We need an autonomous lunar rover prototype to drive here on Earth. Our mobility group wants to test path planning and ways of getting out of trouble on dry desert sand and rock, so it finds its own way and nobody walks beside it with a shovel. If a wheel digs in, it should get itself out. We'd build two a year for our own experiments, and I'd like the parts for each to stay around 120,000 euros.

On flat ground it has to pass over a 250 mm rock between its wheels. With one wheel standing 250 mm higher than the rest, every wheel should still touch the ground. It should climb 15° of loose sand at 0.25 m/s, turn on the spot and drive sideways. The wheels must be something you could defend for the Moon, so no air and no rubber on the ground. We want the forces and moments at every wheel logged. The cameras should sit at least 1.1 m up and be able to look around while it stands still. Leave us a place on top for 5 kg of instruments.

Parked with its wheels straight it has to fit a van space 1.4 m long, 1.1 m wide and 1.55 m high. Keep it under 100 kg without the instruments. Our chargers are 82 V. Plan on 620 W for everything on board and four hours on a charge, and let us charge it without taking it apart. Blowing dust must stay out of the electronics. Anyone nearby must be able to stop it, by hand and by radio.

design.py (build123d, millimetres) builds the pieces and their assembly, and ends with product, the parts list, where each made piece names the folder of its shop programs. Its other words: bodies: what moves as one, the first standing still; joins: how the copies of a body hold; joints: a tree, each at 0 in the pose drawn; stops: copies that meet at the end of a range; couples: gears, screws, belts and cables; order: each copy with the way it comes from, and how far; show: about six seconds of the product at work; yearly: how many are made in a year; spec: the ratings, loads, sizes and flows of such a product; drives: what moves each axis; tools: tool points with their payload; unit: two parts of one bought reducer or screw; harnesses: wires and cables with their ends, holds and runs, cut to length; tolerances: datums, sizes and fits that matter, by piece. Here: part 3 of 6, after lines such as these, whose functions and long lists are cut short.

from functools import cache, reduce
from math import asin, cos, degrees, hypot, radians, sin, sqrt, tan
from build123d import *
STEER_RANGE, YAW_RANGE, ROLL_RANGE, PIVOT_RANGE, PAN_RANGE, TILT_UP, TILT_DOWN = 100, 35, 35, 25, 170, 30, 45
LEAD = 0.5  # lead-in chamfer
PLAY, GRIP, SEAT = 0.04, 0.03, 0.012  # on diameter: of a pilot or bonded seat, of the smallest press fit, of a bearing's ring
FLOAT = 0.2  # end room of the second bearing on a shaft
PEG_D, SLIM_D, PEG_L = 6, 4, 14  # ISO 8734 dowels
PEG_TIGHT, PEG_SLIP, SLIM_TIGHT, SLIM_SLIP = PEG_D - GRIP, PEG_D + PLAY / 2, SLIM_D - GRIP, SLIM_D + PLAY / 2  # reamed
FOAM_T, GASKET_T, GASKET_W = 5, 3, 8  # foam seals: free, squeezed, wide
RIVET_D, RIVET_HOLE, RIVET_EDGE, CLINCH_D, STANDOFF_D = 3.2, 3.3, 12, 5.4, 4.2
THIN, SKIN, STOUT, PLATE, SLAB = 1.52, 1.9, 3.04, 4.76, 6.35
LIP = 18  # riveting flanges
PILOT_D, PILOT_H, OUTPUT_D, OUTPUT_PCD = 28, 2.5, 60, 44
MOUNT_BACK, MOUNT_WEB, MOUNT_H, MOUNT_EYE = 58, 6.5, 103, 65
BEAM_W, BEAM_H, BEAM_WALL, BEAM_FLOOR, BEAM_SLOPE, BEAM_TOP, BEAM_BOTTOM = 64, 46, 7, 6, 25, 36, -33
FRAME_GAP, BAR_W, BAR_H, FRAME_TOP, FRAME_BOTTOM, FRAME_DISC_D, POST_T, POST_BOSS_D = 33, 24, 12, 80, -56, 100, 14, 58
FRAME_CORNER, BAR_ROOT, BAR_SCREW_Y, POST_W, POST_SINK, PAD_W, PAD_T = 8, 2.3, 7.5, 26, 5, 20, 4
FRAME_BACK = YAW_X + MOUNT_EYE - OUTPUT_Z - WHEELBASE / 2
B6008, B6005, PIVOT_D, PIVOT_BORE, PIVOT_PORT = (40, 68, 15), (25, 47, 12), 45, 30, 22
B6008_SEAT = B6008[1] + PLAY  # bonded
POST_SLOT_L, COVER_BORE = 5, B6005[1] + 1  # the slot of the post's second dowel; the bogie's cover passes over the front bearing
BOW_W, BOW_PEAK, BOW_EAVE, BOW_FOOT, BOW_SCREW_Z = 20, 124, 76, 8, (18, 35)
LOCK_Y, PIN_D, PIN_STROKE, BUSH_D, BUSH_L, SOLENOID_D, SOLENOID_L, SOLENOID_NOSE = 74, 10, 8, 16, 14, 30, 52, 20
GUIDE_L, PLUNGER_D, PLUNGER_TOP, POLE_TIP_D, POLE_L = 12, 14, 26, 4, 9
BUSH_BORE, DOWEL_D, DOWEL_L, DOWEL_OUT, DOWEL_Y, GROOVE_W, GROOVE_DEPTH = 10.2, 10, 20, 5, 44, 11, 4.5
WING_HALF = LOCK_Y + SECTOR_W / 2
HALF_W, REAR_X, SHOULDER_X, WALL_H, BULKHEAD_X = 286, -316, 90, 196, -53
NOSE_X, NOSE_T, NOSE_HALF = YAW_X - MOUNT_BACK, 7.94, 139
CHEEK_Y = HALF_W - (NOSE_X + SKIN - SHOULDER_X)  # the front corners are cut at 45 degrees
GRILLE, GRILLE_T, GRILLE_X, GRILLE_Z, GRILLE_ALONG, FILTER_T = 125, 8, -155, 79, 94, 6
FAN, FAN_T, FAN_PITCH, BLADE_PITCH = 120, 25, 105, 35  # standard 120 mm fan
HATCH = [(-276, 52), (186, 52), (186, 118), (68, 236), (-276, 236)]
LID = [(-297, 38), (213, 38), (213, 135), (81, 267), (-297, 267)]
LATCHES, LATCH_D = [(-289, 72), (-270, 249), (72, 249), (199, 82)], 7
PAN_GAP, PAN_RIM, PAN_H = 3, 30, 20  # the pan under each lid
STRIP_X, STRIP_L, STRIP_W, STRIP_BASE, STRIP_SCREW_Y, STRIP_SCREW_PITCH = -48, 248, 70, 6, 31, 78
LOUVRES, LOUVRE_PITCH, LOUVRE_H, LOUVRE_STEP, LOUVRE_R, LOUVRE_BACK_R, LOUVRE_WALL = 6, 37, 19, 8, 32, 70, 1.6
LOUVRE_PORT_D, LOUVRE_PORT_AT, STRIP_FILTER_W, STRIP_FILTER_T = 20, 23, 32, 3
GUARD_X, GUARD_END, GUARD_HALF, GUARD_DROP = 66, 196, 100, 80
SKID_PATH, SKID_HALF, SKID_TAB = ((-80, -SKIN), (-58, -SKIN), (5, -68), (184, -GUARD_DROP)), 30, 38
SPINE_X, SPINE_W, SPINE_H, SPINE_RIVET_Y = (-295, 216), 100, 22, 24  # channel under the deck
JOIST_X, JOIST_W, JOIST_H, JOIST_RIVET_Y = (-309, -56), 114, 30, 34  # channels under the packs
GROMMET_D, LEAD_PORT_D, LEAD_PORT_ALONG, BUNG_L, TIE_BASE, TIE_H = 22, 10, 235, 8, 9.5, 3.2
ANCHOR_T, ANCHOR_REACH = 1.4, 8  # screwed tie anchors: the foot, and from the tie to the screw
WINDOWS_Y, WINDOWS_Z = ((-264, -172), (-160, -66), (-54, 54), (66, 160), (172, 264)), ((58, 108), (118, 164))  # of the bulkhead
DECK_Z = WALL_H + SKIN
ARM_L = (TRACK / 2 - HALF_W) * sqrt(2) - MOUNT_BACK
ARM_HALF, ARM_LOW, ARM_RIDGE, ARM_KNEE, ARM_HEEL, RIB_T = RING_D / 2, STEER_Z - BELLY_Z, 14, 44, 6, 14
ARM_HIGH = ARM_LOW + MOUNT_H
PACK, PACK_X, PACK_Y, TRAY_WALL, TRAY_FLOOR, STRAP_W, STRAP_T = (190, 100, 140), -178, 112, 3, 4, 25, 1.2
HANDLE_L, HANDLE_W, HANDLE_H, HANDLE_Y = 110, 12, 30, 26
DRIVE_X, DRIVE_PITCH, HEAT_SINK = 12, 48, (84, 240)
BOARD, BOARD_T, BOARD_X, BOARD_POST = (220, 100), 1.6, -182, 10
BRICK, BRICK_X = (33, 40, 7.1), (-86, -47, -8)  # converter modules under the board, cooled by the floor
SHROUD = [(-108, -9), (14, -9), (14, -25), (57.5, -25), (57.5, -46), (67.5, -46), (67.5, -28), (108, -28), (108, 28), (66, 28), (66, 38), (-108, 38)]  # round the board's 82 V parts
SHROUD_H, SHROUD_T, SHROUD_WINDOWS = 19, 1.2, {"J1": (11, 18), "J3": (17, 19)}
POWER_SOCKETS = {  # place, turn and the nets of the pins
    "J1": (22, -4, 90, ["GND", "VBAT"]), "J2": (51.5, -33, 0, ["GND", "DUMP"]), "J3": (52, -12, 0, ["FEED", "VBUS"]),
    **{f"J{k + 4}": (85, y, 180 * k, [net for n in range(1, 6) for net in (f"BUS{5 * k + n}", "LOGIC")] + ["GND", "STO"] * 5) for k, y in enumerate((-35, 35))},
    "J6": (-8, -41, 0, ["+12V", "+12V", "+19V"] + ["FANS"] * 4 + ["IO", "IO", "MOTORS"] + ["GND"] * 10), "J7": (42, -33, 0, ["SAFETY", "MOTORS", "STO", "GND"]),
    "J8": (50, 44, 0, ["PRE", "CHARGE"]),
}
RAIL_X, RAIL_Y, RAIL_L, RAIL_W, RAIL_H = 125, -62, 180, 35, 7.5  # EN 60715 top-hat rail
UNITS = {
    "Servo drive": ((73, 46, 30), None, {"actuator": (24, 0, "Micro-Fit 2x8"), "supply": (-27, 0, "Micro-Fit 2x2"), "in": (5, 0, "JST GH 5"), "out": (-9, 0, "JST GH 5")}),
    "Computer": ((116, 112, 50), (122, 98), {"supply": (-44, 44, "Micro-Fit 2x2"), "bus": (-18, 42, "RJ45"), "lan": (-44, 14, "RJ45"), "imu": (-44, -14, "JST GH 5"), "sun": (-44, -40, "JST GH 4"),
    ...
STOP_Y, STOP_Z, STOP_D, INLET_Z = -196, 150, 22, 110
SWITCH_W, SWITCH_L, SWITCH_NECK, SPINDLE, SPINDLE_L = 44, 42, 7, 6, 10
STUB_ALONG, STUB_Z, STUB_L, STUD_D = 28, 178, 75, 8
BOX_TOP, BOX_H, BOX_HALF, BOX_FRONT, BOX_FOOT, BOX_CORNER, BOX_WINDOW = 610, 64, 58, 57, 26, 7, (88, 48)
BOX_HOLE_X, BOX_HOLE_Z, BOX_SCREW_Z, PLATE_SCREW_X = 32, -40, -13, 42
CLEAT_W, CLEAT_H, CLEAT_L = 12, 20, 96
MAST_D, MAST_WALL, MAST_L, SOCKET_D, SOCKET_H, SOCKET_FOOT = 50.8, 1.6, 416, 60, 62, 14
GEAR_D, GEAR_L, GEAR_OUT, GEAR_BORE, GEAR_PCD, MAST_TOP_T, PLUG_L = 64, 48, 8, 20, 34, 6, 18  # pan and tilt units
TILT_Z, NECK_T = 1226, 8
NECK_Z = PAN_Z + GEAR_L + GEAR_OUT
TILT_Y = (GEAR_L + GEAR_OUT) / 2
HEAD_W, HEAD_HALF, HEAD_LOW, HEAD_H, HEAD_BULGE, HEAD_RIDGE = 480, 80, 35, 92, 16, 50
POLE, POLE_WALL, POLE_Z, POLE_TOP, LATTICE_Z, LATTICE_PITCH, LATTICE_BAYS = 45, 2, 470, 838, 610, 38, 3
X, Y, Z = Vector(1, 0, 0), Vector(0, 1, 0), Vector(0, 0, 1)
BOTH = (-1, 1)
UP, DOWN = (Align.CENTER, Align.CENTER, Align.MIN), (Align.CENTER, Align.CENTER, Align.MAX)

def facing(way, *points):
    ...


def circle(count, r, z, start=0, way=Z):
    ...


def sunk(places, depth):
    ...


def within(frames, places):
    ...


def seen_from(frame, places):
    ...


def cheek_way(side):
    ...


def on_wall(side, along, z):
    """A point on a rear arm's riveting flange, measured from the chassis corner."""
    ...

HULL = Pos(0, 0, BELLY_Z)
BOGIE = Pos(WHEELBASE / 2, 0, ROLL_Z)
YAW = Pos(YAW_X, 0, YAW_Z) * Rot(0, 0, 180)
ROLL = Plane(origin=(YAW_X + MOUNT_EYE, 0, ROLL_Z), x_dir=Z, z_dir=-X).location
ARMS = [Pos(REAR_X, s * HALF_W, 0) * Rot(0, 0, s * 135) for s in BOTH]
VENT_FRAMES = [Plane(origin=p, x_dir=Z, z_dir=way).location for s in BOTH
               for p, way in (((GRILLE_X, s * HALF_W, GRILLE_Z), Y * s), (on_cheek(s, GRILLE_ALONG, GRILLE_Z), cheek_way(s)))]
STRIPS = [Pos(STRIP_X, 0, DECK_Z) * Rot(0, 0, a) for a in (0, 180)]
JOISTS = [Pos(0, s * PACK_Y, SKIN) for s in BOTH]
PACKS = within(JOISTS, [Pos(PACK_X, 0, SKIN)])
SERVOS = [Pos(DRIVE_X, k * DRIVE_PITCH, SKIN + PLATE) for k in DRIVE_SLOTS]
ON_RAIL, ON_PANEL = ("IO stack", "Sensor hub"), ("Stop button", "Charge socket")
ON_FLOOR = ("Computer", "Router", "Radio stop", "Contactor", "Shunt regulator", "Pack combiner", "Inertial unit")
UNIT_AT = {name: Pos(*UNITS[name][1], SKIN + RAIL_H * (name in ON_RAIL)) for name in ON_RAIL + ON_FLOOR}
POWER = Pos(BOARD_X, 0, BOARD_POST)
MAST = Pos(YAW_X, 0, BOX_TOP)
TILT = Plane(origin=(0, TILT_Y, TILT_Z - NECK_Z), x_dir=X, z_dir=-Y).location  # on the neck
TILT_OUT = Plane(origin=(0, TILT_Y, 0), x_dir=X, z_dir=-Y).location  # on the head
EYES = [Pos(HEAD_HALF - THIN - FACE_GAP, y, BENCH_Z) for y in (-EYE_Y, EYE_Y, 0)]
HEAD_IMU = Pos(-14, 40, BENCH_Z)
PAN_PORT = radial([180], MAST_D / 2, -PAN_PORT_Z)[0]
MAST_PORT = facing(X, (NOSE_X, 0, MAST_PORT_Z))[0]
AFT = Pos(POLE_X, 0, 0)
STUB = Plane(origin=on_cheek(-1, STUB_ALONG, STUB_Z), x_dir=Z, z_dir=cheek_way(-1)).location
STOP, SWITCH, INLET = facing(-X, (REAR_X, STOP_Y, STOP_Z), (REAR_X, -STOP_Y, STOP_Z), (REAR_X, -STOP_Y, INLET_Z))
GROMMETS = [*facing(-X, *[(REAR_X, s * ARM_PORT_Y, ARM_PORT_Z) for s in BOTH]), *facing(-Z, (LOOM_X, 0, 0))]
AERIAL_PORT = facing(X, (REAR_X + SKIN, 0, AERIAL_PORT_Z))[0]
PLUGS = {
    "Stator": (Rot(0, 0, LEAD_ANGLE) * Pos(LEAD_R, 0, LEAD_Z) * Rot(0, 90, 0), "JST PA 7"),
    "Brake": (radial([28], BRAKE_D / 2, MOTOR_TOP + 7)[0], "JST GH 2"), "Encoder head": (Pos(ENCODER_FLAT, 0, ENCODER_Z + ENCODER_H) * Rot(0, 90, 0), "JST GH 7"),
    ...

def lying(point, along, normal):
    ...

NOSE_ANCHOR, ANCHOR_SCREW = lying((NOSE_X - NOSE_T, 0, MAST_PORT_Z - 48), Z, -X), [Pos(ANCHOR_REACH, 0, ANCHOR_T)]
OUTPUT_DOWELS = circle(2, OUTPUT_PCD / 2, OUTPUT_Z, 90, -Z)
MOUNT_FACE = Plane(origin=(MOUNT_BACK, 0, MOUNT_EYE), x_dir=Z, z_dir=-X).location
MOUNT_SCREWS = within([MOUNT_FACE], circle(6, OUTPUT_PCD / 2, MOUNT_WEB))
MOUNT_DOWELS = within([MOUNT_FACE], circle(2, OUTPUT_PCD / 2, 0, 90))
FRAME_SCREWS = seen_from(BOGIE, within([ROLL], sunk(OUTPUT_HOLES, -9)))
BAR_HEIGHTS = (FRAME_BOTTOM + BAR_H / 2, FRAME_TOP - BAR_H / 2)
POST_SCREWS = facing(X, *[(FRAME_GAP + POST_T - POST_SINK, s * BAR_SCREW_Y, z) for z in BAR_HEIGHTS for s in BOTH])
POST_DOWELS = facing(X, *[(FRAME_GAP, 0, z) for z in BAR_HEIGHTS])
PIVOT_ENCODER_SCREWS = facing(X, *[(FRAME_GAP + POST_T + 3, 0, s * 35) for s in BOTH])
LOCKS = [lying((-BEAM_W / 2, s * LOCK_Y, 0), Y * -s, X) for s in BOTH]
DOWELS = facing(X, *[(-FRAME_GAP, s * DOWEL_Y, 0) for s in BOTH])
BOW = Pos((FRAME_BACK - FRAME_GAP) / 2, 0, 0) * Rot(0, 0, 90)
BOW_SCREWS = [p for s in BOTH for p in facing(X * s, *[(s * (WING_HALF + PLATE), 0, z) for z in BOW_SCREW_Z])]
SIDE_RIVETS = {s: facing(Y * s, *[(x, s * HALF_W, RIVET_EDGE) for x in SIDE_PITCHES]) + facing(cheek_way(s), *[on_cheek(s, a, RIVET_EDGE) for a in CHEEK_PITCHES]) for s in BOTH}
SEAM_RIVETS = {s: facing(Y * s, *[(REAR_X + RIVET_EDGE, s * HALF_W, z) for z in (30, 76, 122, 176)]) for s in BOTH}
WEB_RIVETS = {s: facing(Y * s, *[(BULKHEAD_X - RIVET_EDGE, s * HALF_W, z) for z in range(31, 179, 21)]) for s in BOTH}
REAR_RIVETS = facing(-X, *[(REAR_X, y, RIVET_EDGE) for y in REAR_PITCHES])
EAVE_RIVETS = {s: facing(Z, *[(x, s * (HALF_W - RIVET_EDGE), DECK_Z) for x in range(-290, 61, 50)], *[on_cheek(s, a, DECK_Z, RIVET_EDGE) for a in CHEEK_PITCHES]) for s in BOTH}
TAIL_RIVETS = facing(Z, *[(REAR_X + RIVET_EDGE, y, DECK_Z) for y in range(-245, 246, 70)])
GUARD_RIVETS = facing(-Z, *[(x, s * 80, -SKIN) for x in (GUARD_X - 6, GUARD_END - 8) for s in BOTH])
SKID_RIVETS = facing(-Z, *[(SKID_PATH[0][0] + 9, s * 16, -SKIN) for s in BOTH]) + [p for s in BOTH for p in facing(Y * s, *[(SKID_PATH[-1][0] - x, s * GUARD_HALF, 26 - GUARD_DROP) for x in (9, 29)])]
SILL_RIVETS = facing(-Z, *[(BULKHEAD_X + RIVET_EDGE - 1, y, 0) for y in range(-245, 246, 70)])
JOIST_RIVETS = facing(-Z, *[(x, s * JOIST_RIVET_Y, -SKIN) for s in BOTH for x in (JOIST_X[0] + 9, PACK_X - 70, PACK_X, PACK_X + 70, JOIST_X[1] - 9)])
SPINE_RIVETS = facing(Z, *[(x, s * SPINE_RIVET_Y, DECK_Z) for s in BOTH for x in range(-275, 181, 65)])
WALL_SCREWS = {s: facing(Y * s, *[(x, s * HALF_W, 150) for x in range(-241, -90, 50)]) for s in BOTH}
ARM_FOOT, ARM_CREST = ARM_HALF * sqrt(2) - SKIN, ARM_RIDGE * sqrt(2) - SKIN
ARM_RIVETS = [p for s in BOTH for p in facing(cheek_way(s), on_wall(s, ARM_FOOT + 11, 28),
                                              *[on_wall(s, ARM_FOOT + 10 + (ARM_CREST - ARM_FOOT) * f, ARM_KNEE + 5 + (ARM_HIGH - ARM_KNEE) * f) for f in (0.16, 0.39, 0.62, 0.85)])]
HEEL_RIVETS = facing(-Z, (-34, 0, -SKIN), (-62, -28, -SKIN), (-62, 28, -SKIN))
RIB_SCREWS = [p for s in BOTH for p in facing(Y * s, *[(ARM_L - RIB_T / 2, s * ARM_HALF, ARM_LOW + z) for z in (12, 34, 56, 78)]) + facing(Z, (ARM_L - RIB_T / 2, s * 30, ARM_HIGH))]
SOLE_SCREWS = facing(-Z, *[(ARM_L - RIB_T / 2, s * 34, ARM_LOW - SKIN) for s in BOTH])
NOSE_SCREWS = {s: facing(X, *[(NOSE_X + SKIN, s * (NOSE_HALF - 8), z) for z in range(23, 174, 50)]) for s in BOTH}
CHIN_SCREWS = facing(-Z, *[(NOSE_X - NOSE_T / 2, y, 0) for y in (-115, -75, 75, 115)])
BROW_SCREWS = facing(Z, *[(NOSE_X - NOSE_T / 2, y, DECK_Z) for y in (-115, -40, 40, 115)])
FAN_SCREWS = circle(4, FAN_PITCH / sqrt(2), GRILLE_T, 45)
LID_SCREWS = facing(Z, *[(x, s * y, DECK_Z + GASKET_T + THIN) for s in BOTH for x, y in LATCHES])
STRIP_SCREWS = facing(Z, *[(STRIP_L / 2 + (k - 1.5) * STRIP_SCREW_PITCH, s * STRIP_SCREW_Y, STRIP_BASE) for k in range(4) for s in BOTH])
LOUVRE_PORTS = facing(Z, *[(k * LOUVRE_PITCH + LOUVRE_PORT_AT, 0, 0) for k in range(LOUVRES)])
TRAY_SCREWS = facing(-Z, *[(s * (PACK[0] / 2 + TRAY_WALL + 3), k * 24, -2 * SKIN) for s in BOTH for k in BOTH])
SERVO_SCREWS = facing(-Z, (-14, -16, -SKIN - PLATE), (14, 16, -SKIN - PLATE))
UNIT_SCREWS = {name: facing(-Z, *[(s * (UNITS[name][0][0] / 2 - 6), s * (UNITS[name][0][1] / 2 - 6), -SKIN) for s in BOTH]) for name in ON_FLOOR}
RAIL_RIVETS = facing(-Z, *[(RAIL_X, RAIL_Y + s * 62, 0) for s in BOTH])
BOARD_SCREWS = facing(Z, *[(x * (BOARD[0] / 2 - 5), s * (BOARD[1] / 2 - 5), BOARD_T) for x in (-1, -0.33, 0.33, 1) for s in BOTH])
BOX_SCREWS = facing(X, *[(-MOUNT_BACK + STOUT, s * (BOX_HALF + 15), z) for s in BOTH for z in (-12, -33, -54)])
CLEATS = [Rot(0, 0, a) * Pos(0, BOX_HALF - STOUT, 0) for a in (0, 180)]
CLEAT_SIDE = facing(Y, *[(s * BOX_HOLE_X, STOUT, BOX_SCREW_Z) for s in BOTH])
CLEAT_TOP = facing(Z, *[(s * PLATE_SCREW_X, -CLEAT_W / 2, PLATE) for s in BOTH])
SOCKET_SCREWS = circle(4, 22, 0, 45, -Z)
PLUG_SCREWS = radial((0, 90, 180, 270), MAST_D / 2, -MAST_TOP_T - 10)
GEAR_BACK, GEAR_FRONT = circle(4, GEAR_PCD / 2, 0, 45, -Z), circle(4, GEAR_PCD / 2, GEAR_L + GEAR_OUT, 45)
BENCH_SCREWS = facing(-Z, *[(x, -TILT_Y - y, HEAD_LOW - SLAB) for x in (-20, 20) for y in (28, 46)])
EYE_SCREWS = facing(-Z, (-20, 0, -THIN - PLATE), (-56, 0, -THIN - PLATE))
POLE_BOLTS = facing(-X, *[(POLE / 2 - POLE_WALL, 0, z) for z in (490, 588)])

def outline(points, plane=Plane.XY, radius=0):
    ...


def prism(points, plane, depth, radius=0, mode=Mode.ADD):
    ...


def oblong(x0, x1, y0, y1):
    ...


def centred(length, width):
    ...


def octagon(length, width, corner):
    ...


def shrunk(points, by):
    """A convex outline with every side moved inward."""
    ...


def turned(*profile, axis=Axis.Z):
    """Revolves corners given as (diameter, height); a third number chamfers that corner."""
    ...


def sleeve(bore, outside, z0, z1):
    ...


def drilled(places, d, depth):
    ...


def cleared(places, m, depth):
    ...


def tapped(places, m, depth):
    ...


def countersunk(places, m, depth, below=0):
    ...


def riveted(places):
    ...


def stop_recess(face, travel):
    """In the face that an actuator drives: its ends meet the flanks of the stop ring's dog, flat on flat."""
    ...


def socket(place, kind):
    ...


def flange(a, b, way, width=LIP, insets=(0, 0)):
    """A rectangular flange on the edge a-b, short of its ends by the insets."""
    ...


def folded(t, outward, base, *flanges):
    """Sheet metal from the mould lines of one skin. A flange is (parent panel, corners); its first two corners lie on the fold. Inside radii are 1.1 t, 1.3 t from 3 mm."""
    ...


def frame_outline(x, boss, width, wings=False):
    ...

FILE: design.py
def bearing_seat(place, d, depth):
    drilled([place], d, depth)
    with Locations(place):
        Cone(d / 2, d / 2 + LEAD, LEAD, align=DOWN, mode=Mode.SUBTRACT)


def make_frame_plate():
    """Bolted to the roll output; holds the rear pivot bearing and, in its wings, the stop pins and the lock bushes. The two bars that carry the post are one piece with it.
    The rear bearing comes on its shaft, and is bonded against the seat's shoulder with medium-strength anaerobic retaining compound and activator; the front one floats in the post."""
    thick, face = -FRAME_GAP - FRAME_BACK, facing(X, (-FRAME_GAP, 0, 0))
    with BuildPart() as part:
        prism(centred(3 * LOCK_Y, 3 * LOCK_Y), Plane.YZ.offset(FRAME_BACK), thick)
        with Locations(*[(0, 0, z) for z in BAR_HEIGHTS]):
            Box(2 * FRAME_GAP, BAR_W, BAR_H)
        fillet(part.edges().group_by(Axis.X)[2].filter_by_position(Axis.Y, -BAR_W, BAR_W).filter_by_position(Axis.Z, FRAME_BOTTOM, FRAME_TOP), BAR_ROOT)
        extrude(frame_outline(FRAME_BACK, FRAME_DISC_D, BAR_W, wings=True), amount=FRAME_GAP - FRAME_BACK, mode=Mode.INTERSECT)
        fillet(part.edges().filter_by(Axis.Y).group_by(Axis.Z)[-1].sort_by(Axis.X)[0], FRAME_CORNER)
        bearing_seat(face[0], B6008_SEAT, B6008[2])
        drilled(face, B6008[1] - 7, B6008[2] + 2)
        drilled(face, PILOT_D, thick)
        drilled(sunk(LOCKS, 1), BUSH_D, BUSH_L + 1)
        drilled(sunk(LOCKS, 1), PIN_D + 1, thick)
        countersunk(FRAME_SCREWS, 6, 9)
        drilled(seen_from(BOGIE, within([ROLL], sunk(OUTPUT_DOWELS, -9))), PEG_SLIP, 9)
        stop_recess(lying((FRAME_BACK, 0, 0), -Z, -X), ROLL_RANGE)
        drilled(DOWELS, DOWEL_D - GRIP, DOWEL_L - DOWEL_OUT)
        tapped(sunk(POST_SCREWS, POST_T - POST_SINK), 5, 12.5)
        drilled(POST_DOWELS, SLIM_TIGHT, PEG_L / 2 + 1)
        tapped(within([BOW], sunk(BOW_SCREWS, PLATE)), 5, 8)
    return part.part


def make_frame_bow():
    """A peaked strap from wing to wing, behind the frame. It fends brush off the yaw actuator, and is the handle by which the nose is lifted."""
    half = WING_HALF + PLATE
    with BuildPart() as part:
        strip(PLATE, BOW_W, (half, BOW_FOOT), (half, BOW_EAVE), (0, BOW_PEAK), (-half, BOW_EAVE), (-half, BOW_FOOT))
        cleared(BOW_SCREWS, 5, PLATE)
    return part.part


def make_frame_post():
    """The lower dowel locates it; the upper one stands in a slot that points at the lower, and only keeps it from turning."""
    face = facing(-X, (FRAME_GAP, 0, 0))
    with BuildPart() as part:
        extrude(frame_outline(FRAME_GAP, POST_BOSS_D, POST_W), amount=POST_T)
        fillet(part.edges().filter_by(Axis.Y).group_by(Axis.X)[-1], FRAME_CORNER)
        bearing_seat(face[0], B6005[1], B6005[2] + FLOAT)
        drilled(face, B6005[1] - 6, POST_T)
        cleared(POST_SCREWS, 5, POST_T - POST_SINK)
        drilled(sunk(POST_SCREWS, -POST_SINK), 9, POST_SINK)
        drilled(sunk(POST_DOWELS[:1], -POST_T), SLIM_SLIP, POST_T)
        with BuildSketch(Plane.YZ.offset(FRAME_GAP)), Locations((0, BAR_HEIGHTS[1])):
            SlotOverall(POST_SLOT_L, SLIM_SLIP, rotation=90)
        extrude(amount=POST_T, mode=Mode.SUBTRACT)
        tapped(sunk(PIVOT_ENCODER_SCREWS, 3), 3, 7)
    return part.part


def make_stop_pad():
    """Cushions the last two degrees before the stop pins"""
    with BuildPart() as part:
        Box(BEAM_W - 8, PAD_W, PAD_T, align=UP)
    return part.part


def make_lock_bush():
    with BuildPart() as part:
        turned((BUSH_BORE, -BUSH_L), (BUSH_D + 2 * GRIP, -BUSH_L, LEAD), (BUSH_D + 2 * GRIP, 0), (BUSH_BORE, 0, 1))
    return part.part


def make_lock_solenoid():
    """Its 5 N spring locks the bogie; a switch reports the pin fully home. To unlock, the roll drive first turns until the force sensors show the pins unloaded,
    and the bolts are pulled one after the other: 72 W give 2800 ampere turns, and about 45 N on the conical pole at the full gap.
    Let go at any other angle, the pins ride on the frame's sectors until the bogie or the roll drive brings the bushes round."""
    top, pole = BEAM_FLOOR + SOLENOID_L, PLUNGER_TOP + PIN_STROKE + FLOAT
    with BuildPart() as part:
        turned((PIN_D + PLAY, 0), (SOLENOID_NOSE, 0), (SOLENOID_NOSE, BEAM_FLOOR), (SOLENOID_D, BEAM_FLOOR), (SOLENOID_D, top, 1), (0, top), (0, pole + POLE_L - FLOAT),
               (POLE_TIP_D + 0.4, pole + POLE_L - FLOAT), (PLUNGER_D + 0.1, pole), (PLUNGER_D + 0.1, GUIDE_L), (PIN_D + PLAY, GUIDE_L))
        socket(*PLUGS["Lock solenoid"])
    return part.part


def make_lock_pin():
    with BuildPart() as part:
        turned((0, -PIN_STROKE), (PIN_D - 0.05, -PIN_STROKE, 1), (PIN_D - 0.05, GUIDE_L), (PLUNGER_D, GUIDE_L), (PLUNGER_D, PLUNGER_TOP),
               (POLE_TIP_D, PLUNGER_TOP + POLE_L), (0, PLUNGER_TOP + POLE_L))
    return part.part


def make_pivot_encoder():
    x = FRAME_GAP + POST_T
    with BuildPart() as part:
        turned((0, x), (48, x), (48, x + 13, 2), (0, x + 13), axis=Axis.X)
        prism(centred(14, 82), Plane.YZ.offset(x), 3, 5)
        cleared(PIVOT_ENCODER_SCREWS, 3, 3)
        socket(*PLUGS["Pivot encoder"])
    return part.part


# ======== Chassis
def plan(inset, z):
    """The chassis seen from above, inset from its outer skin; counter-clockwise from the rear right corner."""
    shift = inset * tan(radians(22.5))
    left = [(NOSE_X + SKIN - inset, CHEEK_Y - shift), (SHOULDER_X - shift, HALF_W - inset), (REAR_X + inset, HALF_W - inset)]
    return [Vector(x, -y, z) for x, y in reversed(left)] + [Vector(x, y, z) for x, y in left]


def make_floor():
    p = plan(SKIN, 0)
    with BuildPart() as part:
        folded(SKIN, -Z, p, *[(0, flange(p[a], p[b], Z, LIP, insets)) for a, b, insets in ((0, 1, (22, 5)), (5, 4, (22, 5)), (1, 2, (5, 14)), (4, 3, (5, 14)), (5, 0, (6, 6)))])
        riveted(SIDE_RIVETS[-1] + SIDE_RIVETS[1] + REAR_RIVETS + GUARD_RIVETS + SKID_RIVETS[:2] + SILL_RIVETS + RAIL_RIVETS + within(ARMS, HEEL_RIVETS) + within(JOISTS, JOIST_RIVETS))
        cleared(CHIN_SCREWS, 4, SKIN)
        cleared(within(SERVOS, SERVO_SCREWS) + within(PACKS, TRAY_SCREWS) + [UNIT_AT[name] * s for name in ON_FLOOR for s in UNIT_SCREWS[name]], 3, SKIN)
        drilled(within([POWER], BOARD_SCREWS), STANDOFF_D, BOARD_POST + BOARD_T)
        drilled(GROMMETS[2:], GROMMET_D, SKIN)
    return part.part


def side_wall(s):
    (a, b, c), rise = [Vector(p.X, -s * p.Y, 0) for p in plan(0, 0)[:3]], Z * WALL_H
    vents = VENT_FRAMES[:2] if s < 0 else VENT_FRAMES[2:]
    with BuildPart() as part:
        folded(SKIN, Y * s, [a, b, b + rise, a + rise], (0, [b, b + rise, c + rise, c]), (1, flange(c, c + rise, Y * -s, 24, (0, 5))),
               (0, flange(a + rise, b + rise, Y * -s, LIP, (0, 10))), (1, flange(b + rise, c + rise, -cheek_way(s), LIP, (10, 30))))
        riveted(SIDE_RIVETS[s] + SEAM_RIVETS[s] + WEB_RIVETS[s] + EAVE_RIVETS[s] + within(ARMS, ARM_RIVETS))
        cleared(NOSE_SCREWS[s] + within(vents, sunk(FAN_SCREWS, GRILLE_T)), 4, SKIN)
        drilled(vents, FAN - 6, SKIN)
        drilled(WALL_SCREWS[s], 3, SKIN)  # spare fixing points, shut by their screws
    return part.part


def make_left_wall():
    return side_wall(1)


def make_right_wall():
    with BuildPart() as part:
        add(side_wall(-1))
        drilled([STUB], STUD_D + 0.4, SKIN)
    return part.part


def make_rear_wall():
    a, b, rise = Vector(REAR_X, SKIN - HALF_W, 0), Vector(REAR_X, HALF_W - SKIN, 0), Z * WALL_H
    with BuildPart() as part:
        folded(SKIN, -X, [a, b, b + rise, a + rise], *[(0, flange(p, p + rise, X, LIP, (3, 6))) for p in (a, b)], (0, flange(a + rise, b + rise, X, LIP, (LIP, LIP))))
        riveted(REAR_RIVETS + TAIL_RIVETS + SEAM_RIVETS[-1] + SEAM_RIVETS[1] + within(ARMS, ARM_RIVETS))
        drilled([*GROMMETS[:2], AERIAL_PORT], GROMMET_D, SKIN)
        drilled([STOP, SWITCH, INLET], STOP_D + 0.3, SKIN)
        cleared(within([HULL.inverse() * AFT], POLE_BOLTS), 5, POLE_WALL + SKIN)
    return part.part


def make_bulkhead():
    """Stiffens the sides and carries the middle of the floor; air and looms pass its windows, and its bars take the cable ties"""
    a, b, rise = Vector(BULKHEAD_X, SKIN - HALF_W, 2 * SKIN), Vector(BULKHEAD_X, HALF_W - SKIN, 2 * SKIN), Z * (WALL_H - 8)
    with BuildPart() as part:
        folded(SKIN, X, [a, b, b + rise, a + rise], *[(0, flange(p, p + rise, -X, LIP, (LIP, 4))) for p in (a, b)], (0, flange(a, b, X, LIP, (24, 24))))
        for y0, y1 in WINDOWS_Y:
            for z0, z1 in WINDOWS_Z:
                prism(oblong(y0, y1, z0, z1), Plane.YZ.offset(BULKHEAD_X), -SKIN, 6, Mode.SUBTRACT)
        prism(oblong(*WINDOWS_Y[2], WALL_H - 2 * SPINE_H, WALL_H), Plane.YZ.offset(BULKHEAD_X), -SKIN, mode=Mode.SUBTRACT)  # the deck beam passes
        for y in (s * HATCH[k][1] for s in BOTH for k in (0, -1)):  # the lids' pans pass
            prism(oblong(y - 9, y + 9, WALL_H - PAN_H + 2, WALL_H), Plane.YZ.offset(BULKHEAD_X), -SKIN, 3, Mode.SUBTRACT)
        riveted(WEB_RIVETS[-1] + WEB_RIVETS[1] + SILL_RIVETS)
    return part.part


def channel(ends, width, z, legs):
    """A folded channel along x, its back at the height z."""
    web = [Vector(x, y, z) for x, y in oblong(*ends, -width / 2, width / 2)]
    folded(SKIN, -legs.normalized(), web, *[(0, flange(web[k], web[k + 1], legs.normalized(), legs.length)) for k in (0, 2)])


def make_floor_beam():
    """Carries a pack from the rear wall to the bulkhead"""
    with BuildPart() as part:
        channel(JOIST_X, JOIST_W, 0, Z * JOIST_H)
        riveted(JOIST_RIVETS)
        cleared(within([Pos(PACK_X, 0, SKIN)], TRAY_SCREWS), 3, 2 * SKIN)
    return part.part


def make_deck_beam():
    """Carries the payload, and the lids' inner seals, between the hatches"""
    with BuildPart() as part:
        channel(SPINE_X, SPINE_W, WALL_H, Z * -SPINE_H)
        riveted(SPINE_RIVETS)
        drilled(within(STRIPS, sunk(STRIP_SCREWS, STRIP_BASE)), 3, 2 * SKIN)
        drilled(within(STRIPS, LOUVRE_PORTS), LOUVRE_PORT_D, 2 * SKIN)
    return part.part


def make_nose_plate():
    """Its two dowel holes are reamed together with those of the yaw actuator's mount, and the two stay a match-marked pair."""
    mount = HULL.inverse() * YAW
    with BuildPart() as part:
        prism(oblong(-NOSE_HALF, NOSE_HALF, SKIN, WALL_H), Plane.YZ.offset(NOSE_X), -NOSE_T)
        drilled([mount * MOUNT_FACE, MAST_PORT], PILOT_D, NOSE_T)
        drilled(within([mount], sunk(MOUNT_SCREWS, MOUNT_WEB)), 6, NOSE_T)
        drilled(within([mount], MOUNT_DOWELS), PEG_TIGHT, NOSE_T)
        drilled(sunk(NOSE_SCREWS[-1] + NOSE_SCREWS[1], SKIN), 4, NOSE_T)
        drilled(within([HULL.inverse() * MAST], sunk(BOX_SCREWS, STOUT)), 5, NOSE_T)
        drilled(within([NOSE_ANCHOR], sunk(ANCHOR_SCREW, ANCHOR_T)), 3, NOSE_T)
        tapped(sunk(CHIN_SCREWS + BROW_SCREWS, SKIN), 4, 10)
    return part.part


def make_deck():
    with BuildPart() as part:
        prism([(p.X, p.Y) for p in plan(0, 0)], Plane.XY.offset(WALL_H), SKIN, 4)
        for s in BOTH:
            prism([(x, s * y) for x, y in HATCH], Plane.XY.offset(WALL_H), SKIN, 8, Mode.SUBTRACT)
        riveted(EAVE_RIVETS[-1] + EAVE_RIVETS[1] + TAIL_RIVETS + SPINE_RIVETS)
        cleared(BROW_SCREWS, 4, SKIN)
        cleared(within(STRIPS, sunk(STRIP_SCREWS, STRIP_BASE)), 3, SKIN)
        drilled(within(STRIPS, LOUVRE_PORTS), LOUVRE_PORT_D, SKIN)
        drilled(sunk(LID_SCREWS, GASKET_T + THIN), CLINCH_D, SKIN)
    return part.part


def make_lid():
    with BuildPart() as part:
        prism(LID, Plane.XY.offset(-THIN / 2), THIN, 6)
        drilled(facing(Z, *[(x, y, THIN / 2) for x, y in LATCHES]), LATCH_D + 0.6, THIN)
    return part.part


def make_lid_pan(s):
    """Bonded under a lid. Its flanges reach into the hatch and keep the lid flat on its gasket from screw to screw"""
    hatch, z = [(x, s * y) for x, y in HATCH], DECK_Z + GASKET_T
    rim = [Vector(x, y, z) for x, y in shrunk(hatch, PAN_GAP)]
    with BuildPart() as part:
        folded(THIN, Z, rim, *[(0, flange(a, b, -Z, PAN_H, (5, 5))) for a, b in zip(rim, rim[1:] + rim[:1])])
        prism(shrunk(hatch, PAN_GAP + PAN_RIM), Plane.XY.offset(z), -THIN, 10, Mode.SUBTRACT)
    return part.part


def make_lid_gasket():
    with BuildPart() as part:
        prism(shrunk(HATCH, -GASKET_W), Plane.XY.offset(-FOAM_T / 2), FOAM_T, 8 + GASKET_W)
        prism(HATCH, Plane.XY.offset(-FOAM_T / 2), FOAM_T, 8, Mode.SUBTRACT)
    return part.part


def louvre(rise, inset=0):
    """A rounded hood that rises toward its mouth; its axis lies under the deck."""
    axis, r = STRIP_BASE + LOUVRE_H - LOUVRE_R, LOUVRE_R - inset
    with BuildPart() as hood:
        with BuildSketch(Plane.XZ.shift_origin((0, 0, axis))):
            with BuildLine():
                back = RadiusArc((0, r - rise), (LOUVRE_PITCH, r), LOUVRE_BACK_R)
                Polyline(back @ 1, (LOUVRE_PITCH, 0), (0, 0), back @ 0)
            make_face()
        revolve(axis=Axis((0, 0, axis), X))
        split(bisect_by=Plane.XY.offset(STRIP_BASE))
    return hood.part


def make_deck_strip():
    """A row of louvres that overlap like scales, open toward the deck's end. The warm air that gathers under the deck leaves by them, and sand that falls on it stays out."""
    hoods = [(louvre(rise), louvre(rise, LOUVRE_WALL)) for rise in (LOUVRE_H + FLOAT, *[LOUVRE_STEP] * (LOUVRES - 1))]
    pocket = make_strip_filter()
    with BuildPart() as part:
        prism(oblong(0, STRIP_L, -STRIP_W / 2, STRIP_W / 2), Plane.XY, STRIP_BASE)
        fillet(part.edges().filter_by(Axis.Z).group_by(Axis.X)[-1], 4)
        for k, (hood, hollow) in enumerate(hoods):
            with Locations((k * LOUVRE_PITCH, 0)):
                add(hood)
                add(hollow, mode=Mode.SUBTRACT)
        add(pocket, mode=Mode.SUBTRACT)
        drilled(sunk(LOUVRE_PORTS, -STRIP_BASE), LOUVRE_PORT_D, STRIP_BASE)
        for s in BOTH:
            prism(oblong(12, STRIP_L - 14, s * SPINE_RIVET_Y - 3.5, s * SPINE_RIVET_Y + 3.5), Plane.XY, 2.5, mode=Mode.SUBTRACT)  # over the rivets' heads
        cleared(STRIP_SCREWS, 3, STRIP_BASE)
    return part.part


def make_strip_filter():
    """Lies in a pocket under the louvres, against dust while the fans stand"""
    with BuildPart() as part:
        prism(oblong(6, LOUVRES * LOUVRE_PITCH + 4, -STRIP_FILTER_W / 2, STRIP_FILTER_W / 2), Plane.XY, STRIP_FILTER_T, 4)
    return part.part


def make_grille():
    with BuildPart() as part:
        prism(centred(GRILLE, GRILLE), Plane.XY, GRILLE_T, 10)
        prism(octagon(GRILLE - 10, GRILLE - 10, 19), Plane.XY, GRILLE_T, mode=Mode.SUBTRACT)
        with BuildSketch(Plane.XY.offset(FILTER_T)):
            Rectangle(34, 34, rotation=45)
            with PolarLocations(0, 4, 45):
                with Locations((15.5, -40), (41, 0)):
                    Rectangle(3, 100)
            Rectangle(GRILLE - 6, GRILLE - 6, mode=Mode.INTERSECT)
        extrude(amount=GRILLE_T - FILTER_T)
        countersunk(FAN_SCREWS, 4, GRILLE_T)
    return part.part


def make_filter():
    with BuildPart() as part:
        prism(octagon(GRILLE - 10, GRILLE - 10, 19), Plane.XY, FILTER_T)
    return part.part


def fan_wheel(size, z0, z1, pitch=BLADE_PITCH):
    """Hub, struts and blades of an axial fan."""
    sleeve(0, size * 0.38, z0, z1)
    with Locations((0, 0, z0)), PolarLocations(size * 0.33, 4):
        Box(size * 0.32, 3, 1.5, align=UP)
    with Locations((0, 0, (z0 + z1) / 2 + 1)), PolarLocations(size * 0.3, 7):
        Box(size * 0.29, size * 0.17, 1.2, rotation=(pitch, 0, 0))


def make_fan(pitch):
    """The side pair blows in, over the packs first. The slower front pair, behind drives and computer, blows out, so that the box stays above outside pressure"""
    with BuildPart() as part:
        prism(centred(FAN, FAN), Plane.XY.offset(-SKIN), -FAN_T, 6)
        drilled(facing(Z, (0, 0, -SKIN)), FAN - 5, FAN_T)
        fan_wheel(FAN, -SKIN - FAN_T, -SKIN - 2, pitch)
        drilled(sunk(FAN_SCREWS, GRILLE_T + SKIN), 4, 12)
        socket(*PLUGS["Fan"])
    return part.part


def arm_panels(s, first):
    """A rear arm's slanted facet and, folded from it, its cheek and the two flanges that are riveted to the chassis."""
    tip, crest = Vector(ARM_L, s * ARM_HALF, ARM_HIGH), on_wall(s, ARM_CREST, ARM_HIGH)
    knee, foot = on_wall(s, ARM_FOOT, ARM_KNEE), on_wall(s, ARM_FOOT, 0)
    return ([tip, crest, knee],
            (first, [tip, knee, foot, (ARM_HEEL, s * ARM_HALF, 0), (ARM_L - RIB_T - 8, s * ARM_HALF, ARM_LOW - SKIN), (ARM_L, s * ARM_HALF, ARM_LOW - SKIN)]),
            (first, flange(crest, knee, cheek_way(s).cross(knee - crest).normalized() * s, LIP, (6, 6))),
            (first + 1, flange(knee, foot, Vector(-1, s, 0).normalized(), LIP, (6, 0))))


def make_rear_arm():
    """The narrowing top and one side. The other side and the floor are TIG-welded to it, which closes the box"""
    (facet, *panels), other = arm_panels(1, 1), arm_panels(-1, 0)[0]
    with BuildPart() as part:
        folded(SKIN, Z, [other[0] + Y * 2, *facet[:2], (SKIN * sqrt(2), 0, ARM_HIGH), on_wall(-1, ARM_CREST - 2, ARM_HIGH)], (0, facet), *panels)
        riveted(ARM_RIVETS)
        cleared(RIB_SCREWS, 4, SKIN)
    return part.part


def make_arm_side():
    (tip, crest, knee), *panels = arm_panels(-1, 0)
    with BuildPart() as part:
        folded(SKIN, (crest - tip).cross(knee - tip).normalized(), [tip, crest, knee], *panels)
        riveted(ARM_RIVETS)
        cleared(RIB_SCREWS, 4, SKIN)
    return part.part


def strip(t, width, *path):
    """A folded strip along a path of (x, z); the metal lies to the left of the way."""
    panels = [[(a[0], -width / 2, a[1]), (a[0], width / 2, a[1]), (b[0], width / 2, b[1]), (b[0], -width / 2, b[1])] for a, b in zip(path, path[1:])]
    folded(t, Vector(path[1][1] - path[0][1], 0, path[0][0] - path[1][0]).normalized(), panels[0], *enumerate(panels[1:]))


def make_arm_floor():
    with BuildPart() as part:
        strip(SKIN, 2 * (ARM_HALF - SKIN), (-72, -SKIN), (ARM_HEEL, -SKIN), (ARM_L - RIB_T - 8, ARM_LOW - SKIN), (ARM_L, ARM_LOW - SKIN))
        riveted(HEEL_RIVETS)
        cleared(SOLE_SCREWS, 4, SKIN)
    return part.part


def make_arm_rib():
    """Closes the arm's end and takes the actuator mount"""
    half = ARM_HALF - SKIN
    face = Plane(origin=(ARM_L, 0, ARM_LOW + MOUNT_EYE), x_dir=Z, z_dir=X).location
    side = [(half, ARM_LOW), (half, ARM_HIGH - 16), (half - 8, ARM_HIGH - SKIN)]
    with BuildPart() as part:
        prism(side + [(-y, z) for y, z in reversed(side)], Plane.YZ.offset(ARM_L), -RIB_T)
        drilled([face], PILOT_D, RIB_T)
        drilled(within([face], circle(6, OUTPUT_PCD / 2, 0)), 6, RIB_T)
        drilled(within([face], circle(2, OUTPUT_PCD / 2, 0, 90)), PEG_TIGHT, RIB_T)
        tapped(sunk(RIB_SCREWS + SOLE_SCREWS, SKIN), 4, 10)
    return part.part


def make_belly_guard():
    """Two fins beside the yaw loop; they carry the skid plate."""
    corners = [Vector(x, y, 0) for x, y in oblong(GUARD_X - 14, GUARD_END, -GUARD_HALF, GUARD_HALF)]
    with BuildPart() as part:
        folded(SKIN, Z, corners, *[(0, [(GUARD_X, y, 0), (GUARD_END, y, 0), (GUARD_END, y, -GUARD_DROP), (GUARD_END - 12, y, -GUARD_DROP), (GUARD_X, y, -14)]) for y in (-GUARD_HALF, GUARD_HALF)])
        prism(oblong(GUARD_X - 2, GUARD_END - 16, -68, 68), Plane.XY, -SKIN, 6, Mode.SUBTRACT)
        riveted(GUARD_RIVETS + SKID_RIVETS[2:])
    return part.part


def make_skid_plate():
    """Lies under and behind the yaw loop, and keeps rocks and brush off it"""
    foot, heel, knee, toe = [Vector(x, 0, z) for x, z in SKID_PATH]
    narrow, wide, hip = Y * SKID_HALF, Y * (GUARD_HALF - SKIN), toe + (knee - toe).normalized() * SKID_TAB
    with BuildPart() as part:
        folded(SKIN, -Z, [foot - narrow, foot + narrow, heel + narrow, heel - narrow], (0, [heel - narrow, heel + narrow, knee + narrow, knee - narrow]),
               (1, [knee - narrow, knee + narrow, hip + wide, toe + wide, toe - wide, hip - wide]),
               *[(2, flange(hip + wide * s, toe + wide * s, (toe - knee).cross(Y).normalized(), 34)) for s in BOTH])
        riveted(SKID_RIVETS)
    return part.part


def make_grommet(sheet, bore, hole=GROMMET_D, lip=5):
    with BuildPart() as part:
        turned((bore, 2, LEAD), (hole + lip, 2, 1), (hole + lip, 0), (hole, 0), (hole, -sheet), (hole + lip, -sheet), (hole + lip, -sheet - 2, 1), (bore, -sheet - 2, LEAD))
    return part.part


def make_tie_mount():
    with BuildPart() as part:
        prism(centred(TIE_BASE, TIE_BASE), Plane.XY, 1)
        prism(centred(6, 3), Plane.XY, TIE_H)
        prism(centred(3.2, 3), Plane.XY.offset(1), TIE_H - 1.8, mode=Mode.SUBTRACT)
    return part.part

def make_tie_anchor():
    with BuildPart() as part:
        prism(oblong(-4, ANCHOR_REACH + 4, -4, 4), Plane.XY, ANCHOR_T, 2)
        prism(centred(7, 4), Plane.XY, TIE_H)
        prism(centred(4, 4), Plane.XY.offset(ANCHOR_T), 1, mode=Mode.SUBTRACT)
        cleared(ANCHOR_SCREW, 3, ANCHOR_T)
    return part.part


# ======== Inside the chassis
def make_battery_tray():
    """Its rim leads the pack in, and its floor keeps the rivets' heads off it. The strap runs through a slot at each end and a groove underneath."""
    length, width, height = PACK[0] + 2 * TRAY_WALL, PACK[1] + 2 * TRAY_WALL, JOIST_H
    room = centred(PACK[0] + 1.2, PACK[1] + 1.2)
    with BuildPart() as part:
        prism(centred(length, width), Plane.XY, height, 5)
        prism(centred(length + 15, 57), Plane.XY, 13, 4.5)
        prism(centred(length + 4, STRAP_W + 1), Plane.XY, STRAP_T + FLOAT, mode=Mode.SUBTRACT)
        with GridLocations(length + 2, 0, 2, 1):
            Box(2, STRAP_W + 1, height, align=UP, mode=Mode.SUBTRACT)
        prism(room, Plane.XY.offset(TRAY_FLOOR), height, 3, Mode.SUBTRACT)
        loft([outline(room, Plane.XY.offset(height - 8), 3), outline(centred(length - 1.6, width - 1.6), Plane.XY.offset(height), 4.2)], ruled=True, mode=Mode.SUBTRACT)
        for s in BOTH:
            prism(centred(PACK[0] - 30, 8), Plane((0, s * JOIST_RIVET_Y, 0)), 2.2, 3, Mode.SUBTRACT)
        drilled(sunk(TRAY_SCREWS, 2 * SKIN), 2.3, 11)
    return part.part


def make_battery_pack():
    with BuildPart() as part:
        prism(centred(*PACK[:2]), Plane.XY.offset(TRAY_FLOOR), PACK[2], 5)
        chamfer(part.edges().group_by(Axis.Z)[0], 2)
        with BuildSketch(*[Plane(origin=(0, s * HANDLE_Y, TRAY_FLOOR + PACK[2]), x_dir=X, z_dir=-Y) for s in BOTH]):  # a handle on each side of the strap
            RectangleRounded(HANDLE_L, 2 * HANDLE_H, 14)
            RectangleRounded(HANDLE_L - 16, 2 * HANDLE_H - 14, 7, mode=Mode.SUBTRACT)
        extrude(amount=HANDLE_W / 2, both=True)
        socket(*PLUGS["Battery pack"])
    return part.part


def make_battery_strap():
    """Webbing round tray and pack. Its cam buckle and the pack's plug both lie on top, under the hatch; the empty bay then opens the way to the fuses."""
    top = TRAY_FLOOR + PACK[2]
    side = [(PACK[0] / 2 + TRAY_WALL, STRAP_T + FLOAT), (PACK[0] / 2 + TRAY_WALL, JOIST_H), (PACK[0] / 2, top)]
    loop, across = side + [(-x, z) for x, z in reversed(side)], Plane.XZ.offset(-STRAP_W / 2)
    with BuildPart() as part:
        prism(shrunk(loop, -STRAP_T), across, STRAP_W)
        prism(loop, across, STRAP_W, mode=Mode.SUBTRACT)
        prism([(-20, top), (20, top), (20, top + 5), (-8, top + 12), (-20, top + 12)], across.offset(-3), STRAP_W + 6, 2)
    return part.part


def make_heat_sink_plate():
    with BuildPart() as part:
        prism(centred(HEAT_SINK[0], HEAT_SINK[1]), Plane.XY, PLATE, 4)
        cleared(within([Pos(0, k * DRIVE_PITCH, PLATE) for k in range(-2, 3)], SERVO_SCREWS), 3, SKIN + PLATE)
    return part.part


def make_unit(name):
    """A bought box of electronics with its sockets, and its tapped holes or its rail clip."""
    (length, width, height), _, sockets = UNITS[name]
    with BuildPart() as part:
        prism(centred(length, width), Plane.XY, height, 3)
        chamfer(part.edges().group_by(Axis.Z)[-1], 1)
        for x, y, kind in sockets.values():
            socket(Pos(x, y, height), kind)
        if name in ON_RAIL:
            for s in BOTH:
                prism([(s * (RAIL_W / 2 + x), z) for x, z in ((0, 0), (0, -1), (-0.6, -1), (0.4, -4), (1.5, -4), (1.5, 0))], Plane.XZ.offset(-15), 30)
        else:
            drilled(unit_holes(name), 3, 8)
    return part.part


def unit_holes(name):
    return sunk(UNIT_SCREWS[name], SKIN) if name in ON_FLOOR else sunk(SERVO_SCREWS, SKIN + PLATE)


def make_din_rail():
    half = [(12.5, 1), (12.5, RAIL_H), (RAIL_W / 2, RAIL_H), (RAIL_W / 2, RAIL_H - 1), (13.5, RAIL_H - 1), (13.5, 0)]
    with BuildPart() as part:
        prism(half + [(-x, z) for x, z in reversed(half)], Plane.XZ.offset(-RAIL_L / 2), RAIL_L)
        riveted(seen_from(Pos(RAIL_X, RAIL_Y, SKIN), RAIL_RIVETS))
    return part.part


def make_power_board():
    with BuildPart() as part:
        Box(*BOARD, BOARD_T, align=UP)
        drilled(BOARD_SCREWS, 3.2, BOARD_T)
        drilled([Pos(*POWER_SOCKETS["J3"][:2], BOARD_T) * Pos(s * 6.2, -3.2) for s in BOTH], 3, BOARD_T)  # the Mega-Fit header's pegs
    return part.part


def make_board_cover():
    """Keeps fingers and tools off the 82 V fuses and pins. It clips over the board's ends, and the supply's plug passes through it, so that it comes away only from a dead board."""
    board, top = Plane.XY.offset(BOARD_T), BOARD_T + SHROUD_H
    hook = [(-3, top), (1.7, top), (1.7, -3), (0.6, -3), (-0.6, -0.8), (-0.6, 0), (0, 0), (0, top - SHROUD_T), (-3, top - SHROUD_T)]
    with BuildPart() as part:
        prism(SHROUD, board, SHROUD_H)
        offset(amount=-SHROUD_T, openings=part.faces().sort_by(Axis.Z)[0], kind=Kind.INTERSECTION)
        for s in BOTH:
            prism([(s * (BOARD[0] / 2 + x), z) for x, z in hook], Plane.XZ, -20)
        for ref, size in SHROUD_WINDOWS.items():
            prism(centred(*size), Plane((*POWER_SOCKETS[ref][:2], top)), -SHROUD_T, 1, Mode.SUBTRACT)
    return part.part


def make_thermal_pad():
    with BuildPart() as part:
        Box(*BRICK[:2], 1.25, align=UP)  # squeezed to 1
    return part.part


def panel_barrel():
    """For the 22.3 hole of IEC 60947-5-1."""
    turned((0, -34), (STOP_D - 3, -34), (STOP_D - 3, -12), (STOP_D, -12), (STOP_D, 0), (30, 0), (30, 9), (0, 9))


def make_stop_button():
    with BuildPart() as part:
        panel_barrel()
        turned((0, 9), (20, 9), (20, 16), (38, 16), (38, 27, 4), (0, 27))
    return part.part


def make_main_switch():
    """The battery isolator. Its body lies inside the wall, and its neck takes the 22.3 hole of IEC 60947-5-1."""
    with BuildPart() as part:
        prism(centred(SWITCH_W, SWITCH_W), Plane.XY.offset(-SKIN), -SWITCH_L, 4)
        sleeve(0, STOP_D, -SKIN, SWITCH_NECK)
        prism(centred(SPINDLE, SPINDLE), Plane.XY.offset(SWITCH_NECK), SPINDLE_L)
    return part.part


def make_switch_knob():
    z = SWITCH_NECK + LEAD
    with BuildPart() as part:
        turned((0, z), (34, z), (34, z + 4, 1), (0, z + 4))
        prism(centred(40, 10), Plane.XY.offset(z), 18, 3)
        prism(centred(SPINDLE, SPINDLE), Plane.XY.offset(SWITCH_NECK), SPINDLE_L, mode=Mode.SUBTRACT)
    return part.part


def make_charge_socket():
    with BuildPart() as part:
        panel_barrel()
        turned((0, 9), (26, 9), (26, 15, 1.5), (0, 15))  # dust cap
    return part.part


def make_antenna(stub, length, knee, d):
    """A rod on a knuckle, with a threaded bulkhead stud."""
    with BuildPart() as part:
        turned((0, -10), (STUD_D, -10), (STUD_D, 0), (d + 2, 0), (d + 2, 8), (d, 8), (d, stub), (0, stub))
        with Locations((0, 0, stub)):
            Sphere(d / 2 + 1, rotation=(90, 0, 0))
            Cone(d / 2 - LEAD, d / 2 - 2, length, rotation=(0, knee, 0), align=UP)
    return part.part


# ======== Front mast
def make_mast_box():
    """Stands over the yaw actuator's cap and carries the mast."""
    fronts, drop = {s: Vector(BOX_FRONT, s * BOX_HALF, 0) for s in BOTH}, Z * -BOX_H
    panels = []
    for s in BOTH:
        back = Vector(STOUT - MOUNT_BACK, s * BOX_HALF, 0)
        panels += [(0, [fronts[s], fronts[s] + drop, back + drop, back]), (len(panels) + 1, flange(back, back + drop, Y * s, BOX_FOOT))]
    with BuildPart() as part:
        folded(STOUT, X, [fronts[-1], fronts[1], fronts[1] + drop, fronts[-1] + drop], *panels)
        prism(centred(*BOX_WINDOW), Plane(origin=(BOX_FRONT, 0, -BOX_H / 2), x_dir=Y, z_dir=X), -STOUT, 3, Mode.SUBTRACT)
        cleared(BOX_SCREWS, 5, STOUT)
        cleared(within(CLEATS, CLEAT_SIDE), 4, STOUT)
        cleared(within([Pos(0, 0, BOX_HOLE_Z - BOX_SCREW_Z)], within(CLEATS, CLEAT_SIDE)), 5, STOUT)  # spare fixing points
    return part.part


def make_box_panel():
    """Closes the mast box's wiring window from inside."""
    with BuildPart() as part:
        prism(oblong(-49, 49, 2 - BOX_H, -2), Plane.YZ.offset(BOX_FRONT - STOUT), -THIN, 3)
    return part.part


def make_cleat():
    """A tapped bar inside each wall of the box, so that the plate lies flush on it"""
    with BuildPart() as part:
        Box(CLEAT_L, CLEAT_W, CLEAT_H, align=(Align.CENTER, Align.MAX, Align.MAX))
        drilled(sunk(CLEAT_SIDE, STOUT), 4, CLEAT_W)
        tapped(sunk(CLEAT_TOP, PLATE), 4, 9)
    return part.part


def make_mast_plate():
    with BuildPart() as part:
        prism(oblong(2.5 - MOUNT_BACK, BOX_FRONT, -BOX_HALF, BOX_HALF), Plane.XY, PLATE)
        fillet(part.edges().filter_by(Axis.Z).group_by(Axis.X)[-1], BOX_CORNER)
        drilled(facing(Z, (0, 0, PLATE)), 32, PLATE)
        cleared(within(CLEATS, CLEAT_TOP), 4, PLATE)
        cleared(SOCKET_SCREWS, 5, PLATE)
    return part.part


def make_mast_socket():
    with BuildPart() as part:
        turned((32, 0, 1), (SOCKET_D, 0, LEAD), (SOCKET_D, SOCKET_H, 1), (MAST_D + 0.1, SOCKET_H, LEAD), (MAST_D + 0.1, SOCKET_FOOT), (32, SOCKET_FOOT))
        tapped(SOCKET_SCREWS, 5, 9)
    return part.part


def make_mast_tube():
    with BuildPart() as part:
        sleeve(MAST_D - 2 * MAST_WALL, MAST_D, -MAST_TOP_T - MAST_L, -MAST_TOP_T)
        cleared(PLUG_SCREWS, 4, MAST_WALL + 1)
        drilled([PAN_PORT], LEAD_PORT_D, MAST_WALL + 1)
    return part.part


def make_mast_top():
    plug, z = MAST_D - 2 * MAST_WALL - 0.2, -MAST_TOP_T - PLUG_L
    with BuildPart() as part:
        turned((GEAR_BORE, z, 1), (plug, z, 1), (plug, -MAST_TOP_T), (GEAR_D, -MAST_TOP_T, 3), (GEAR_D, 0), (GEAR_BORE, 0, LEAD))
        cleared(sunk(GEAR_BACK, z), 4, -z)
        tapped(sunk(PLUG_SCREWS, MAST_WALL), 4, 8)
    return part.part


def make_gear_unit():
    """Case of the hollow, self-locking pan and tilt units."""
    with BuildPart() as part:
        turned((GEAR_BORE, 0), (GEAR_D, 0, 1), (GEAR_D, GEAR_L, 1), (44.1, GEAR_L), (44.1, GEAR_L - 14), (GEAR_BORE, GEAR_L - 14))
        drilled(GEAR_BACK, 4, 10)
        socket(*PLUGS["Head gearmotor"])
    return part.part


def make_gear_output():
    with BuildPart() as part:
        turned((GEAR_BORE, GEAR_L - 13.95), (44, GEAR_L - 13.95), (44, GEAR_L + LEAD), (GEAR_D - 6, GEAR_L + LEAD), (GEAR_D - 6, GEAR_L + GEAR_OUT, 1), (GEAR_BORE, GEAR_L + GEAR_OUT))
        drilled(GEAR_FRONT, 4, 10)
    return part.part


def make_neck():
    """An upright with a rib in front; open behind for the head's loom."""
    r, height = GEAR_D / 2, TILT_Z - NECK_Z
    with BuildPart() as part:
        with BuildSketch(Plane.XZ.offset(-TILT_Y - NECK_T)):
            Rectangle(GEAR_D, height, align=(Align.CENTER, Align.MIN))
            with Locations((0, height)):
                Circle(r)
        extrude(amount=NECK_T)
        with BuildSketch(Plane.XZ.offset(-TILT_Y)) as rib:
            Polygon((-r, 0), (r, 0), (r, height - r - 12), (r - 6, height - r - 12), (r - 6, NECK_T), (-r, NECK_T), align=None)
            fillet(rib.vertices().sort_by_distance((r - 6, NECK_T))[0], 9)
        extrude(amount=2 * TILT_Y - 2)
        drilled(facing(Z, (0, 0, NECK_T)), GEAR_BORE, NECK_T)
        cleared(sunk(GEAR_FRONT, GEAR_L + GEAR_OUT - NECK_T), 4, NECK_T)
        cleared(within([TILT], sunk(GEAR_BACK, -NECK_T)), 4, NECK_T)
    return part.part


# ======== Head
def make_tilt_bracket():
    a, b = Vector(-30, -TILT_Y, HEAD_LOW), Vector(30, -TILT_Y, HEAD_LOW)
    with BuildPart() as part:
        folded(SLAB, Y, [a, b, (30, -TILT_Y, -12), (18, -TILT_Y, -24), (-18, -TILT_Y, -24), (-30, -TILT_Y, -12)], (0, flange(a, b, -Y, 55)))
        cleared(within([TILT_OUT], sunk(GEAR_FRONT, -SLAB)) + BENCH_SCREWS, 4, SLAB)
    return part.part


def bench_holes():
    return within(EYES, EYE_SCREWS) + within([HEAD_IMU], sunk(unit_holes("Inertial unit"), -THIN - PLATE))
